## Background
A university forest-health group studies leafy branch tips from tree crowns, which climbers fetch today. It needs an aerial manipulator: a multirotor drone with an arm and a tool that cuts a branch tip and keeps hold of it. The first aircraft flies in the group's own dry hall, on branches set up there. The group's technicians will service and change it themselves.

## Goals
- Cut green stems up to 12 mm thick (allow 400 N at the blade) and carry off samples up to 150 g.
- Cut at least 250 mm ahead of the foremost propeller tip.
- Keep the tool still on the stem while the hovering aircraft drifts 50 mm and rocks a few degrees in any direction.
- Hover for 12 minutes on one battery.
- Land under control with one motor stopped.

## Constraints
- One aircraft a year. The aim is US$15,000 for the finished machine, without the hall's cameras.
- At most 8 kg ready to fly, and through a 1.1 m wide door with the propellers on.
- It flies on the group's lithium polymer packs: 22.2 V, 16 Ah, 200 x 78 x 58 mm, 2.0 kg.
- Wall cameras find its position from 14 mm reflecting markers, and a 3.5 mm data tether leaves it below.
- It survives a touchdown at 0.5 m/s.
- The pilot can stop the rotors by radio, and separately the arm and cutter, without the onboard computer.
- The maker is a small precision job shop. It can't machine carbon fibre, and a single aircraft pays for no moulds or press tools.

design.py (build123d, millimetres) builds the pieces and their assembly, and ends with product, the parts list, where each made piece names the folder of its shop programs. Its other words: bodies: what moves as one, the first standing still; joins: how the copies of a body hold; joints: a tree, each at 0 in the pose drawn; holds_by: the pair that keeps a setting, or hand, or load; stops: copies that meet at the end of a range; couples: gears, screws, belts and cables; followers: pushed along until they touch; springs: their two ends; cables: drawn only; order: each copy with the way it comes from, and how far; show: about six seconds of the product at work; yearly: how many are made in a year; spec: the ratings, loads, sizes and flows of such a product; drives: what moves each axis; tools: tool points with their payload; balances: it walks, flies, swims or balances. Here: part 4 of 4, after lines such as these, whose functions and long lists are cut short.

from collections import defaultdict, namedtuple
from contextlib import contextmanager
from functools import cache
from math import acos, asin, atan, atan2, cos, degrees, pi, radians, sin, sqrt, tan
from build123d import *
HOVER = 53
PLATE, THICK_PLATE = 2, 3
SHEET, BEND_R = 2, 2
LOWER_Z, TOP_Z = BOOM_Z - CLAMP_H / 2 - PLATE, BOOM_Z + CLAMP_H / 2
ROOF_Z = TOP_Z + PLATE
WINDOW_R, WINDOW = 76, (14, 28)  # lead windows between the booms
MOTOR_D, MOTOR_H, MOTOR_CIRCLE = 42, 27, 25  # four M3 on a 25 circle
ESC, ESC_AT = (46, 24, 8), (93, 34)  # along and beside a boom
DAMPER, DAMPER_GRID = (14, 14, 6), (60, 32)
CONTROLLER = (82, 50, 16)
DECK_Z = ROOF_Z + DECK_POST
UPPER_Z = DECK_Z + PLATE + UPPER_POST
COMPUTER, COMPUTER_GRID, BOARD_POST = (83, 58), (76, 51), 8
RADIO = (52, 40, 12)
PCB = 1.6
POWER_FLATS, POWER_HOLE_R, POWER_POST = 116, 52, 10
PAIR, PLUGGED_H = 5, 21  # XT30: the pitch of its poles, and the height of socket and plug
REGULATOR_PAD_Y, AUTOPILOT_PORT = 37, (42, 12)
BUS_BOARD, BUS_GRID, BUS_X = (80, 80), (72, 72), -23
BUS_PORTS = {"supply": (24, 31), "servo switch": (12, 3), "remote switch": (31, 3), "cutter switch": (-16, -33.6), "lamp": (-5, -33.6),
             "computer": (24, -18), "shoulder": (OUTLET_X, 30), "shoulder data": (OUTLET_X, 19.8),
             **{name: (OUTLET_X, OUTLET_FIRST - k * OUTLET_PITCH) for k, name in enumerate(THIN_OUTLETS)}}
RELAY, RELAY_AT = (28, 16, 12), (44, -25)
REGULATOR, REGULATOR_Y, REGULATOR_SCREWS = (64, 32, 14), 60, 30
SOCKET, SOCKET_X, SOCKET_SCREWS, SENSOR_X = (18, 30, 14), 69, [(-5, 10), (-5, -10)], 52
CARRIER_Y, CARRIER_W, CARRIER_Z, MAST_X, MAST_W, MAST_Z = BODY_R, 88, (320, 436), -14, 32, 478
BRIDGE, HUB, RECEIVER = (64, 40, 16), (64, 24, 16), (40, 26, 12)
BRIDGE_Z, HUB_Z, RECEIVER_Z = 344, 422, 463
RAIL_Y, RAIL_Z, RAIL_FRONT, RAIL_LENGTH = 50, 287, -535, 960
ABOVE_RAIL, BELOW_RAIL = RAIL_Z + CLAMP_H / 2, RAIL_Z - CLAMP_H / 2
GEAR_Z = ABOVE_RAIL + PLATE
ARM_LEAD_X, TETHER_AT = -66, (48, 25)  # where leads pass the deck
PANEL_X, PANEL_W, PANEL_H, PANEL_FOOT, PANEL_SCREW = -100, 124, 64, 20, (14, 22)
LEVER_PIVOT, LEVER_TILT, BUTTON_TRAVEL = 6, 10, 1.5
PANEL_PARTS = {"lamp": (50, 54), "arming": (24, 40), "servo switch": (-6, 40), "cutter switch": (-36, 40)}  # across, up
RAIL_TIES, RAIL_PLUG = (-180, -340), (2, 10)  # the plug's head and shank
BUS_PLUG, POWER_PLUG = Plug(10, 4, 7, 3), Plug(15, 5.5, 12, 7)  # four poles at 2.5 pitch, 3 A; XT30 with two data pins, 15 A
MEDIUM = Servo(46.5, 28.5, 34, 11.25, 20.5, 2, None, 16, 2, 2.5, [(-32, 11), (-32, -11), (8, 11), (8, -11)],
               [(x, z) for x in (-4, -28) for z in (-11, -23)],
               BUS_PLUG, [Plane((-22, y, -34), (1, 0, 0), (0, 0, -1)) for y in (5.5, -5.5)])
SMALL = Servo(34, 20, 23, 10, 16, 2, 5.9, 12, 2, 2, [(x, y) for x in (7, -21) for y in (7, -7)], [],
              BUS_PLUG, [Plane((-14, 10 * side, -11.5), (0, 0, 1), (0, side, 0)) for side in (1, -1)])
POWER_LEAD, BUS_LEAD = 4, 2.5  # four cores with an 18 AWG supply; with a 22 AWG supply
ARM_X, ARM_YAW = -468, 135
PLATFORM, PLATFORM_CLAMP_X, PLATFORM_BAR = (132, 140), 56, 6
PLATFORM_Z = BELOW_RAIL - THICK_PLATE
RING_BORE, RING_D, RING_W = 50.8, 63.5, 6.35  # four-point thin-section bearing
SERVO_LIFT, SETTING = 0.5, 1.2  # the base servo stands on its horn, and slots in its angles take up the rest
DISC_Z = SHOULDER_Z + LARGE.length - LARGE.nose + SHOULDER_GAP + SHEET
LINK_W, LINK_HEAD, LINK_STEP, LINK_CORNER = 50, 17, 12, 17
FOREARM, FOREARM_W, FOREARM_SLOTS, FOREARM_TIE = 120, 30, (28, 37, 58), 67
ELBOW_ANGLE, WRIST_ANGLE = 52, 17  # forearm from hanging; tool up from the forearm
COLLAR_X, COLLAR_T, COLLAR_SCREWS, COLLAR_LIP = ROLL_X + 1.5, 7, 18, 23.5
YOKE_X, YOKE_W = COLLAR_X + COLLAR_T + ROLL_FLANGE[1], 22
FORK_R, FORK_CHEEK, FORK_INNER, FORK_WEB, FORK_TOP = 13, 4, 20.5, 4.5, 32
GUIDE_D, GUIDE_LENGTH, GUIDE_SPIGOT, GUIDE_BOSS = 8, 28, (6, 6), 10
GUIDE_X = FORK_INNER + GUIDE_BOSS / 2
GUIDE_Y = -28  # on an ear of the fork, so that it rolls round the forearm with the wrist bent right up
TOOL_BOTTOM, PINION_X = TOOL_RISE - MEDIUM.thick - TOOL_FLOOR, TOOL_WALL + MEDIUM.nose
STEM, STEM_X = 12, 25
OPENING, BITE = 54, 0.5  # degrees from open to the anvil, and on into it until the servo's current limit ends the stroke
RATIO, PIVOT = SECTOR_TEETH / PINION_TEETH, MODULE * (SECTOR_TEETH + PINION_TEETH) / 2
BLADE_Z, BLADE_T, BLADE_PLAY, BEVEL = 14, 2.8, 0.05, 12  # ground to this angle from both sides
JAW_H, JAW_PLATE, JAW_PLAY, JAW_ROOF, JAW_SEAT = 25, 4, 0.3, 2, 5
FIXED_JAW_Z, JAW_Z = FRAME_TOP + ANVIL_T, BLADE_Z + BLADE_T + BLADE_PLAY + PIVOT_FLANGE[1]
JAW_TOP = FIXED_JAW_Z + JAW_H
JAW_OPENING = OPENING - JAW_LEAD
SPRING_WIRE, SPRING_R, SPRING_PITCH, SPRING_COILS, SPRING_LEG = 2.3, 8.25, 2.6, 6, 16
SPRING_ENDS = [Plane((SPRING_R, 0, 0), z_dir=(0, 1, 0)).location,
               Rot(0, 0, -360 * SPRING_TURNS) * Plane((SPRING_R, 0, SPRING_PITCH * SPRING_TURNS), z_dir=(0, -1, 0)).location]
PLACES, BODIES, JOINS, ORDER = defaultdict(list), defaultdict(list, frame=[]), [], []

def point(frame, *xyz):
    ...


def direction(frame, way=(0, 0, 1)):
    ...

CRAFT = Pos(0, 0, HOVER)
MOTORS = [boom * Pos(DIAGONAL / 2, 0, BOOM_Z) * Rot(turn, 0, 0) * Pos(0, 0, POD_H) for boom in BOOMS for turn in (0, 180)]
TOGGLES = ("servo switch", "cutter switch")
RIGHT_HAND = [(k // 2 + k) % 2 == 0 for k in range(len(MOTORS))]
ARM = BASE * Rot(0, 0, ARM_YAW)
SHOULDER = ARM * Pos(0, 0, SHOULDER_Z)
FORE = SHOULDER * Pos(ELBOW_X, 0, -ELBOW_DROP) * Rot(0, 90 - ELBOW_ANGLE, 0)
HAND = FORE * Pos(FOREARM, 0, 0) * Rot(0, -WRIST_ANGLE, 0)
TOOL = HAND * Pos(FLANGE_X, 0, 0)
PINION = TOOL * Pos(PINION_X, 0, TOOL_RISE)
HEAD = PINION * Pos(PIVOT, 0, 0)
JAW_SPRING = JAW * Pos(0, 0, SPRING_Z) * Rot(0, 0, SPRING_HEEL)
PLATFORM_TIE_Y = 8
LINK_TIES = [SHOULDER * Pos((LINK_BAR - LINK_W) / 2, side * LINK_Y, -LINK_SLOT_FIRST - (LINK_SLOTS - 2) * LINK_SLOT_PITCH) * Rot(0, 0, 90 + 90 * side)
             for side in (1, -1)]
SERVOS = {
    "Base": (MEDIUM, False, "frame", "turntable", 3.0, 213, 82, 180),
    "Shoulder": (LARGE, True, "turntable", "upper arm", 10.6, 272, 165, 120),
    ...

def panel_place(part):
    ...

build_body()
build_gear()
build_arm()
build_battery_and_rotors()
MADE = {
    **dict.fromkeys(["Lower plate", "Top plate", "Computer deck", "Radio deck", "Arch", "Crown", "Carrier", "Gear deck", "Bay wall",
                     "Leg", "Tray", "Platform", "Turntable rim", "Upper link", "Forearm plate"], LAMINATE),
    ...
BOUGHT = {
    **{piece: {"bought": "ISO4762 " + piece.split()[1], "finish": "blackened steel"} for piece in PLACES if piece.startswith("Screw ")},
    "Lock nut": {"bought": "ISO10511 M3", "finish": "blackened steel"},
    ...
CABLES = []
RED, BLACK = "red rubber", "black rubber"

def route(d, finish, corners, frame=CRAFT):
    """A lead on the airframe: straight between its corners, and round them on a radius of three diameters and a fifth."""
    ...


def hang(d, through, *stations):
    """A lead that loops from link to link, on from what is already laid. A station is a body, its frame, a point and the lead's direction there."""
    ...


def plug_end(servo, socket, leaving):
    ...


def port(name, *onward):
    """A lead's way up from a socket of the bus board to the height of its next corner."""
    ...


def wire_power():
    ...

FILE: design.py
def wire_signals():
    lid, over, ports = ROOF_Z + DAMPER[2] + CONTROLLER[2] - 1, DECK_Z - 8, DECK_Z + PLATE + BOARD_POST + PCB + 6
    end, flank, lane = COMPUTER[0] / 2, COMPUTER[1] / 2, 9
    for k in range(4):
        for side in (1, -1):  # speed controllers to the flight controller
            frame = CRAFT * Rot(0, 0, 90 * k)
            start, turn = [Vector(x, -side * (ESC_AT[1] + 8), LOWER_Z + PLATE + 3).rotate(Axis.Z, side * 45)
                           for x in (ESC_AT[0] - ESC[0] / 2, ESC_AT[0] - ESC[0] / 2 - 9)]
            route(1.5, "white rubber", [start, turn, (WINDOW_R, side * 3, TOP_Z - 3), (WINDOW_R, side * 3, over), (20, side * 3, over),
                                        (20, side * 3, lid)], frame)
    outlet, low = -REGULATOR[0] / 2, GEAR_Z + REGULATOR[2] / 2
    route(3, BLACK, [(outlet, -REGULATOR_Y - 5, low), (outlet - 14, -REGULATOR_Y - 5, low), (outlet - 14, -REGULATOR_Y - 5, 345),
                     (-lane, -WINDOW_R, 345), (-lane, -WINDOW_R, ports), (-lane, -flank, ports)])
    route(2, BLACK, [(outlet, -REGULATOR_Y + 5, low), (outlet - 14, -REGULATOR_Y + 5, low), (outlet - 14, -REGULATOR_Y + 5, 330),
                     (lane, -WINDOW_R, 330), (lane, -WINDOW_R, over), (lane, -19, over), (lane, -19, lid)])
    x, y = AUTOPILOT_PORT
    route(2, BLACK, [(x, -y, LOWER_Z - POWER_POST - PCB), (x, -y, 358), (WINDOW_R, -y, 358), (WINDOW_R, -y, over), (32, -y, over), (32, -y, lid)])
    route(2.5, BLACK, port("computer", (lane, 36, 330), (lane, WINDOW_R, 330), (lane, WINDOW_R, ports), (lane, flank, ports)))
    route(2, BLACK, [(-32, -lane, lid), (-32, -lane, over), (-WINDOW_R, -lane, over), (-WINDOW_R, -lane, ports), (-end, -lane, ports)])
    route(2, BLACK, [(-RADIO[0] / 2, lane, UPPER_Z + 8), (-62, lane, UPPER_Z + 8), (-62, lane, ports), (-end, lane, ports)])
    route(1.5, BLACK, [(SENSOR_X, lane, GEAR_Z + SOCKET[2]), (SENSOR_X, lane, 330), (WINDOW_R, -lane, 345), (WINDOW_R, -lane, over),
                       (32, -lane, over), (32, -lane, lid)])
    y, z = PANEL_PARTS["arming"]
    route(1.5, BLACK, [(PANEL_X + 22, y, GEAR_Z + z), (-64, y, GEAR_Z + z), (-64, y, 356), (-WINDOW_R, lane, 364), (-WINDOW_R, lane, over),
                       (-32, lane, over), (-32, lane, lid)])
    y, z = PANEL_PARTS["lamp"]
    route(2, BLACK, port("lamp", (-30, 42, 331), (-66, y, 331), (-66, y, GEAR_Z + z), (PANEL_X + 22, y, GEAR_Z + z)))
    for name in TOGGLES:
        y, z = PANEL_PARTS[name]
        for side in (1, -1):
            x, dz = BUS_X + BUS_PORTS[name][0] + side * 1.25, GEAR_Z + z + side * 4.5
            route(1.6, RED, [(x, BUS_PORTS[name][1], GEAR_Z + BOARD_POST + PCB), (x, BUS_PORTS[name][1], dz), (-55, y, dz),
                             (PANEL_X + SHEET + 28, y, dz)])
    outside = -CARRIER_Y - PLATE - HUB[2] / 2
    route(3, BLACK, [(24, -flank, ports), (24, outside, ports), (24, outside, HUB_Z + HUB[1] / 2)])
    route(3, BLACK, [(0, outside, HUB_Z - HUB[1] / 2), (0, outside, BRIDGE_Z + BRIDGE[1] / 2)])
    x = MAST_X + RECEIVER[0] / 2 - 1
    route(1.5, BLACK, [(x, outside + 2, RECEIVER_Z - RECEIVER[1] / 2), (x, outside + 2, over - 3), (x, -60, over - 3), (-lane, -19, over),
                       (-lane, -19, lid)])
    relay_x, relay_y = RELAY_AT
    route(1.5, BLACK, [(x, outside - 1, RECEIVER_Z - RECEIVER[1] / 2), (x, outside - 1, over - 6), (x, -100, over - 6), (12, -WINDOW_R, over - 6),
                       (12, -WINDOW_R, 330), (relay_x, relay_y, 330), (relay_x, relay_y, GEAR_Z + RELAY[2])])
    route(2, BLACK, port("remote switch", (12, relay_y, 326), (relay_x - 8, relay_y, 326), (relay_x - 8, relay_y, GEAR_Z + RELAY[2])))
    x, y = TETHER_AT
    route(3.5, BLACK, [(end, lane, ports), (WINDOW_R, lane, ports), (WINDOW_R, lane, 360), (x, y, 335), (x, y, 285), (82, y, 209), (117, y, 149),
                       (211, y, 27), (271, y, 2 - HOVER), (366, y, 2 - HOVER)])  # tether


# Each lead to the arm: its diameter, its lane through the deck, and where it lies in the bundle, inward of the rail's axis and above it
ARM_LEADS = {"shoulder": (POWER_LEAD, 9, 10.1, 0), "base": (BUS_LEAD, 3, 8.7, 3.3), "pitch": (BUS_LEAD, -3, 12.6, 2.2),
             "roll": (BUS_LEAD, -9, 8.7, -3.3), "cutter": (BUS_LEAD, -15, 12.6, -2.2)}


def along_rail(name, *onward):
    d, lane, inward, above = ARM_LEADS[name]
    y, z, crest = RAIL_Y - inward, RAIL_Z + above, GEAR_Z + BOARD_POST + PCB + (PLUGGED_H if d == POWER_LEAD else 10) + 3.2 * d
    return route(d, BLACK, port(name, (ARM_LEAD_X, lane, crest), (ARM_LEAD_X, lane, z), (-100, lane, z), (-150, y, z), (RAIL_TIES[-1] - 8, y, z),
                                *onward))


def wire_arm():
    """Each loop is long enough for the whole range of the joints that it spans."""
    edge, top = ARM_X + PLATFORM[0] / 2 + 8, BELOW_RAIL + SERVO_LIFT + MEDIUM.thick + BUS_PLUG.proud
    bar, crest, tied = ARM_X + (PLATFORM[0] - PLATFORM_BAR) / 2, top + 12, BELOW_RAIL + POWER_LEAD / 2
    plug_x, plug_y = ARM_X - MEDIUM.sockets[0].origin.X, MEDIUM.sockets[0].origin.Y
    along_rail("base", (edge + 10, 28, RAIL_Z + 14), (edge - 14, plug_y, crest), (plug_x, plug_y, crest), (plug_x, plug_y, top))
    hang(POWER_LEAD, along_rail("shoulder", (edge + 28, 34, RAIL_Z), (edge + 8, 30, tied), (bar, 30, tied), (bar, PLATFORM_TIE_Y - 3, tied)),
         ("frame", CRAFT, (edge + 1, -10, tied), (1, -0.3, -0.1)), ("frame", CRAFT, (edge + 14, -10, DISC_Z), (0, 0.1, -1)),
         ("turntable", ARM, (-62, -42, 195), (0, 0.4, -1)), ("turntable", ARM, (-52, -14, 174), (0.3, 1, 0)),
         ("turntable", ARM, (-44, 6, 212), (0, 0.2, 1)), plug_end("Shoulder", 0, False))
    hang(POWER_LEAD, [], plug_end("Shoulder", 1, True), ("upper arm", ARM, (-66, -8, 210), (-0.45, 0, -1)),
         ("upper arm", ARM, (-65, -8, 160), (0.5, 0, -1)), ("upper arm", ARM, (-LINK_W / 2, -8, 143), (1, 0, -0.1)), plug_end("Elbow", 0, False))

    def to_upper_arm(name, y, side, apart, in_tie):
        """Off the rail, round the turntable in a loop, and through the tie on one of the links."""
        z, tie = RAIL_Z + ARM_LEADS[name][3], LINK_TIES[side < 0]
        through = along_rail(name, (edge + 22, y, z), (edge, y, z), (edge, y, DISC_Z - 8))
        hang(BUS_LEAD, through, ("upper arm", ARM, (-62 - apart, -88 + 6 * apart, 195), (-0.3, 0, -1)),
             ("upper arm", ARM, (-58 - apart, -40 + 10 * apart, 138 + in_tie * 2), (0.3, 1, 0)),
             ("upper arm", ARM, (-34, 22 * side, 152 - in_tie * 3), (1, 0.1, 0)),
             *[("upper arm", tie, (in_tie, BUS_LEAD / 2, up), (0, 0, -1)) for up in (3, -3)])
        return through

    def under_elbow(through, side):
        hang(BUS_LEAD, through, ("upper arm", ARM, (-13, 21 * side, 90), (0, 0, -1)), ("upper arm", ARM, (-13, 21 * side, 60), (0, 0, -1)),
             ("forearm", ARM, (22, 46 * side, 12 - 6 * side), (1, 0, 0)), ("forearm", FORE, (46, 16 * side, -22), (0.7, -side, 0.5)),
             ("forearm", FORE, (FOREARM_TIE, 1.5 * side, -(FOREARM_W + BUS_LEAD) / 2), (1, 0, 0)),
             ("forearm", FORE, (YOKE_X, 1.5 * side, -18), (1, 0, -0.3)))
        return through

    # The loop over the elbow bows out sideways: folded back, the forearm draws it round the elbow servo's nose
    hang(BUS_LEAD, to_upper_arm("roll", 23, 1, 3.5, -1.3), ("upper arm", ARM, (0, 20, 105), (1, -0.2, 0)),
         ("upper arm", ARM, (26, 18, 112), (1, 0.2, 0.1)), ("forearm", ARM, (70, 44, 102), (1, 0, -0.4)),
         ("forearm", ARM, (94, 4, 78), (0.1, -1, -0.5)), plug_end("Roll", 0, False))
    eye = FORK_TOP + GUIDE_LENGTH / 2
    hang(BUS_LEAD, [], plug_end("Roll", 1, True), ("forearm", FORE, (62, -42, -30), (0.3, -1, 0.1)), ("wrist", FORE, (72, -72, -4), (0.2, -0.3, 1)),
         ("wrist", FORE, (82, -72, 30), (0.5, 0.4, 0.8)), ("hand", HAND, (-10, -44, 52), (1, 0.8, -0.1)),
         ("hand", HAND, (GUIDE_X - 6, GUIDE_Y, eye), (1, 0, 0)), ("hand", HAND, (GUIDE_X + 4, GUIDE_Y, eye), (1, 0, 0)),
         ("hand", HAND, (43, -14, 45), (0, 1, -0.1)), ("hand", HAND, (39, 16, 38), (0, 1, -1)), ("hand", HAND, (37, 24, 24), (0, 0, -1)),
         plug_end("Twist", 0, False))
    hang(BUS_LEAD, under_elbow(to_upper_arm("pitch", 11, -1, -3, 0), -1), ("wrist", FORE, (92, -34, -40), (0.2, -1, 0)),
         ("wrist", FORE, (96, -58, -20), (0, 0, 1)), plug_end("Pitch", 0, False))
    hang(BUS_LEAD, under_elbow(to_upper_arm("cutter", 17, 1, 2, 1.3), 1), ("wrist", FORE, (104, -41, -40), (0.5, -1, 0)),
         ("hand", HAND, (18, -83, -26), (1, 0, 0)), ("tool", TOOL, (16, -52, -32), (0.7, 1, -0.1)),
         ("tool", TOOL, (PINION_X - MEDIUM.sockets[0].origin.X - 1, -17, TOOL_BOTTOM - 13), (0.1, 1, 0)), plug_end("Cutter", 0, False))


wire_power()
wire_signals()
wire_arm()

# ---------------------------------------------------------------- axes


def hinge(name, on, moves, frame, axis, limits=None):
    return {"name": name, "type": "hinge", "on": on, "moves": moves, "at": point(frame, 0, 0, 0), "axis": direction(frame, axis),
            **({"range": limits} if limits else {})}


ROTORS = [f"rotor {n + 1}" for n in range(len(MOTORS))]
AXES = {"Base": "base", "Shoulder": "shoulder", "Elbow": "elbow", "Roll": "forearm roll", "Pitch": "wrist pitch", "Twist": "tool roll",
        "Cutter": "cutter"}
AHEAD, SHUT = 180 - ARM_YAW, RATIO * (OPENING + BITE)
AT_THE_STEM = (AHEAD, 60, -35, 25, -5, -70)  # the six axes, reached out with the jaws turned to a leaning stem
SPRING_TIPS = [point(JAW_SPRING * end, 0, 0, SPRING_LEG) for end in SPRING_ENDS]


def flying(turns, seconds, *angles):
    return {"move": {**dict.fromkeys(ROTORS, 360 * turns), **dict(zip(AXES.values(), angles))}, "seconds": seconds, "steady": True}


product = {
    "name": "Canopy sampling aerial manipulator",
    "yearly": 1,
    "pieces": {**{piece: {"folder": piece.removeprefix("Front ").removeprefix("Rear ").lower().replace(" ", "_"), "material": material,
                          "finish": finish}
                  for piece, (material, finish) in MADE.items()}, **BOUGHT},
    "bodies": dict(BODIES),
    "joins": JOINS,
    "joints": [
        # The computer keeps each axis in its range, and tool and sample clear of platform and skids and 50 below the lower propellers.
        hinge("base", "frame", "turntable", ARM * Pos(0, 0, PLATFORM_Z - RING_W / 2), (0, 0, 1), [AHEAD - 150, AHEAD + 150]),
        hinge("shoulder", "turntable", "upper arm", SHOULDER, (0, -1, 0), [-90, 90]),
        hinge("elbow", "upper arm", "forearm", FORE, (0, -1, 0), [-45 - ELBOW_ANGLE, 175 - ELBOW_ANGLE]),
        hinge("forearm roll", "forearm", "wrist", FORE * Pos(COLLAR_X, 0, 0), (1, 0, 0), [-150, 150]),
        hinge("wrist pitch", "wrist", "hand", HAND, (0, -1, 0), [-90 - WRIST_ANGLE, 90 - WRIST_ANGLE]),
        hinge("tool roll", "hand", "tool", TOOL * Pos(-SMALL.horn_h, 0, 0), (1, 0, 0), [-150, 150]),
        hinge("cutter", "tool", "pinion", PINION * Pos(0, 0, BLADE_Z), (0, 0, 1), [0, SHUT]),
        hinge("blade", "tool", "blade", HEAD * Pos(0, 0, BLADE_Z + BLADE_T / 2), (0, 0, -1), [0, OPENING + BITE]),
        # The spring shuts the jaw as the blade lets it go; the blade cuts on alone, and lifts the jaw again as it opens.
        hinge("jaw", "tool", "jaw", HEAD * Pos(0, 0, (JAW_Z + JAW_TOP) / 2), (0, 0, -1), [0, JAW_OPENING]),
        *[hinge(rotor, "frame", rotor, motor * Pos(0, 0, MOTOR_H / 2), (0, 0, (1 if RIGHT_HAND[n] else -1) * (-1) ** n))
          for n, (rotor, motor) in enumerate(zip(ROTORS, MOTORS))],
        *[{**hinge(toggle, "frame", toggle, panel_place(toggle) * Pos(0, 0, LEVER_PIVOT), (-1, 0, 0), [0, 2 * LEVER_TILT]),
           "holds_by": [f"Toggle switch-{n}", f"Toggle lever-{n}"]}
          for n, toggle in enumerate(TOGGLES, 1)],
        {**hinge("arming", "frame", "arming", panel_place("arming"), (0, 0, -1), [0, BUTTON_TRAVEL]), "type": "slide"},
    ],
    "couples": [{"follows": "blade", "drive": "cutter", "ratio": 1 / RATIO, "between": ["Blade-1", "Pinion-1"]}],
    "followers": [{"joint": "jaw", "between": ["Holding jaw-1", "Blade-1"], "toward": 1}],
    "stops": [{"joint": "blade", "at": 0, "between": ["Blade-1", "Stop pin-1"]},
              {"joint": "blade", "at": OPENING + BITE, "between": ["Blade-1", "Anvil-1"]},
              {"joint": "jaw", "at": JAW_OPENING, "between": ["Jaw pad-1", "Fixed jaw-1"]}],
    "springs": [{"copy": "Jaw spring-1", "from": ["jaw", SPRING_TIPS[0]], "to": ["tool", SPRING_TIPS[1]]}],
    "drives": [
        # A servo is rated at a third of its stall torque. A rotor gives 22 N at its peak torque and 6000 rpm.
        *[{"joint": AXES[name], "by": [f"{name} servo-1", f"{name} servo output-1"], "rated": round(torque / 3, 2), "peak": torque,
           "speed": speed, "brake": False}
          for name, (*_, torque, _, _, speed) in SERVOS.items()],
        *[{"joint": rotor, "by": [f"Motor base-{n + 1}", f"Motor bell-{n + 1}"], "rated": 0.3, "peak": 0.45, "speed": 36000, "brake": False}
          for n, rotor in enumerate(ROTORS)],
    ],
    "tools": [{"on": "Fixed jaw-1", "at": point(HEAD, STEM_X, STEM / 2, FIXED_JAW_Z + JAW_H / 2), "payload_kg": 0.15}],
    "balances": True,  # it flies; to land, the arm folds up above the skids
    # Supply rails:
    #   22.2 V from the battery, 45 A in the hover and 144 A at the peak: 8 AWG pair, anti-spark plug and current sensor to the power board,
    #     where it plugs into a male and a female 6 mm bullet. Each branch has a fuse and an XT30 socket there: eight 16 AWG pairs to the
    #     speed controllers (18 A at the peak, fused at 25), and two to the regulators (fused at 15 and 5).
    #   12 V, 20 A from the servo regulator (14 AWG, XT30) through the bus board's power transistors; all seven servos stalled take 19.5 A.
    #     Five four-core leads (12 V, ground, RS-485) leave the board, each behind its own fuse:
    #       shoulder, and on to the elbow: 2 x 5 A, 18 AWG, 15 A plugs, fused at 10;
    #       base; pitch; roll, and on to the tool roll; cutter, by the cutter switch: 2.6 A each at most, 22 AWG, 3 A plugs, fused at 3.
    #     The amber lamp hangs on the cutter's branch.
    #   5 V, 1 A from a fused regulator on the power board to the flight controller, which passes it on to receiver, relay and current sensor.
    #   5 V, 6 A from the computer regulator to the computer, and on to hub, bridge and radio; it is also the flight controller's second supply.
    # Drives and sensors:
    #   Each rotor motor hangs on its own speed controller by three 18 AWG leads in one sleeve inside the boom, and an MR30 plug.
    #   A signal lead joins each speed controller to the flight controller.
    #   A divider on the power board gives the flight controller the battery's voltage, in its supply lead: it warns at 21.6 V and lands at 21.
    #   The servos hold their own drivers and encoders. They have no brakes.
    #   The computer reaches the bus board and the flight controller by serial leads.
    # Stopping: the arming button only allows the pilot to start the rotors, and the receiver's kill channel stops them.
    #   The servo switch and a relay on a second channel of the receiver lie in series in the power transistors' gate line:
    #   either cuts arm and cutter, without the computer. The battery plug cuts everything.
    #   The joint guard on the bus board lies in the same gate line, and is fed ahead of the transistors. It reads the joints' angles on the
    #   servos' bus, and cuts when the arm leaves its allowed space or the angles stop coming.
    # Leads of two to four cores are drawn as one, and only the servos' and the battery's plugs are drawn
    "cables": CABLES,
    "order": ORDER,
    "show": [
        {"light": True, "seconds": 0.2},
        flying(3, 1.2, AHEAD, -25, 60, 0, -40, 0, 0),  # swing to the front, drawn in
        flying(7, 1.4, *AT_THE_STEM, 0),  # reach out
        flying(14, 2.3, *AT_THE_STEM, SHUT),  # grip and cut
        flying(18, 1.4, -20, 10, 20, -60, -WRIST_ANGLE, 80, SHUT),  # draw the sample clear of the tree, with the wrist straight
        flying(25, 2.3, 0, 0, 0, 0, 0, 0, 0),  # let it go
    ],
    "spec": {
        "grams": 6500,
        "volts": 22.2,
        "watts": 1000,
        # A green stem of 12 takes about 400 N. The servo's current is limited to its rated torque, at which the blade gives 480 N after friction,
        # and the hardened flanks bear 1700 MPa: good for 100,000 cuts, each of which loads a tooth once.
        "work": [{"drive": "cutter", "by": "motor", "out": "blade", "travel": OPENING, "newtons": 400 * STEM_X,
                  "rated": round(1000 * SERVOS["Cutter"][4] / 3)}],
    },
}
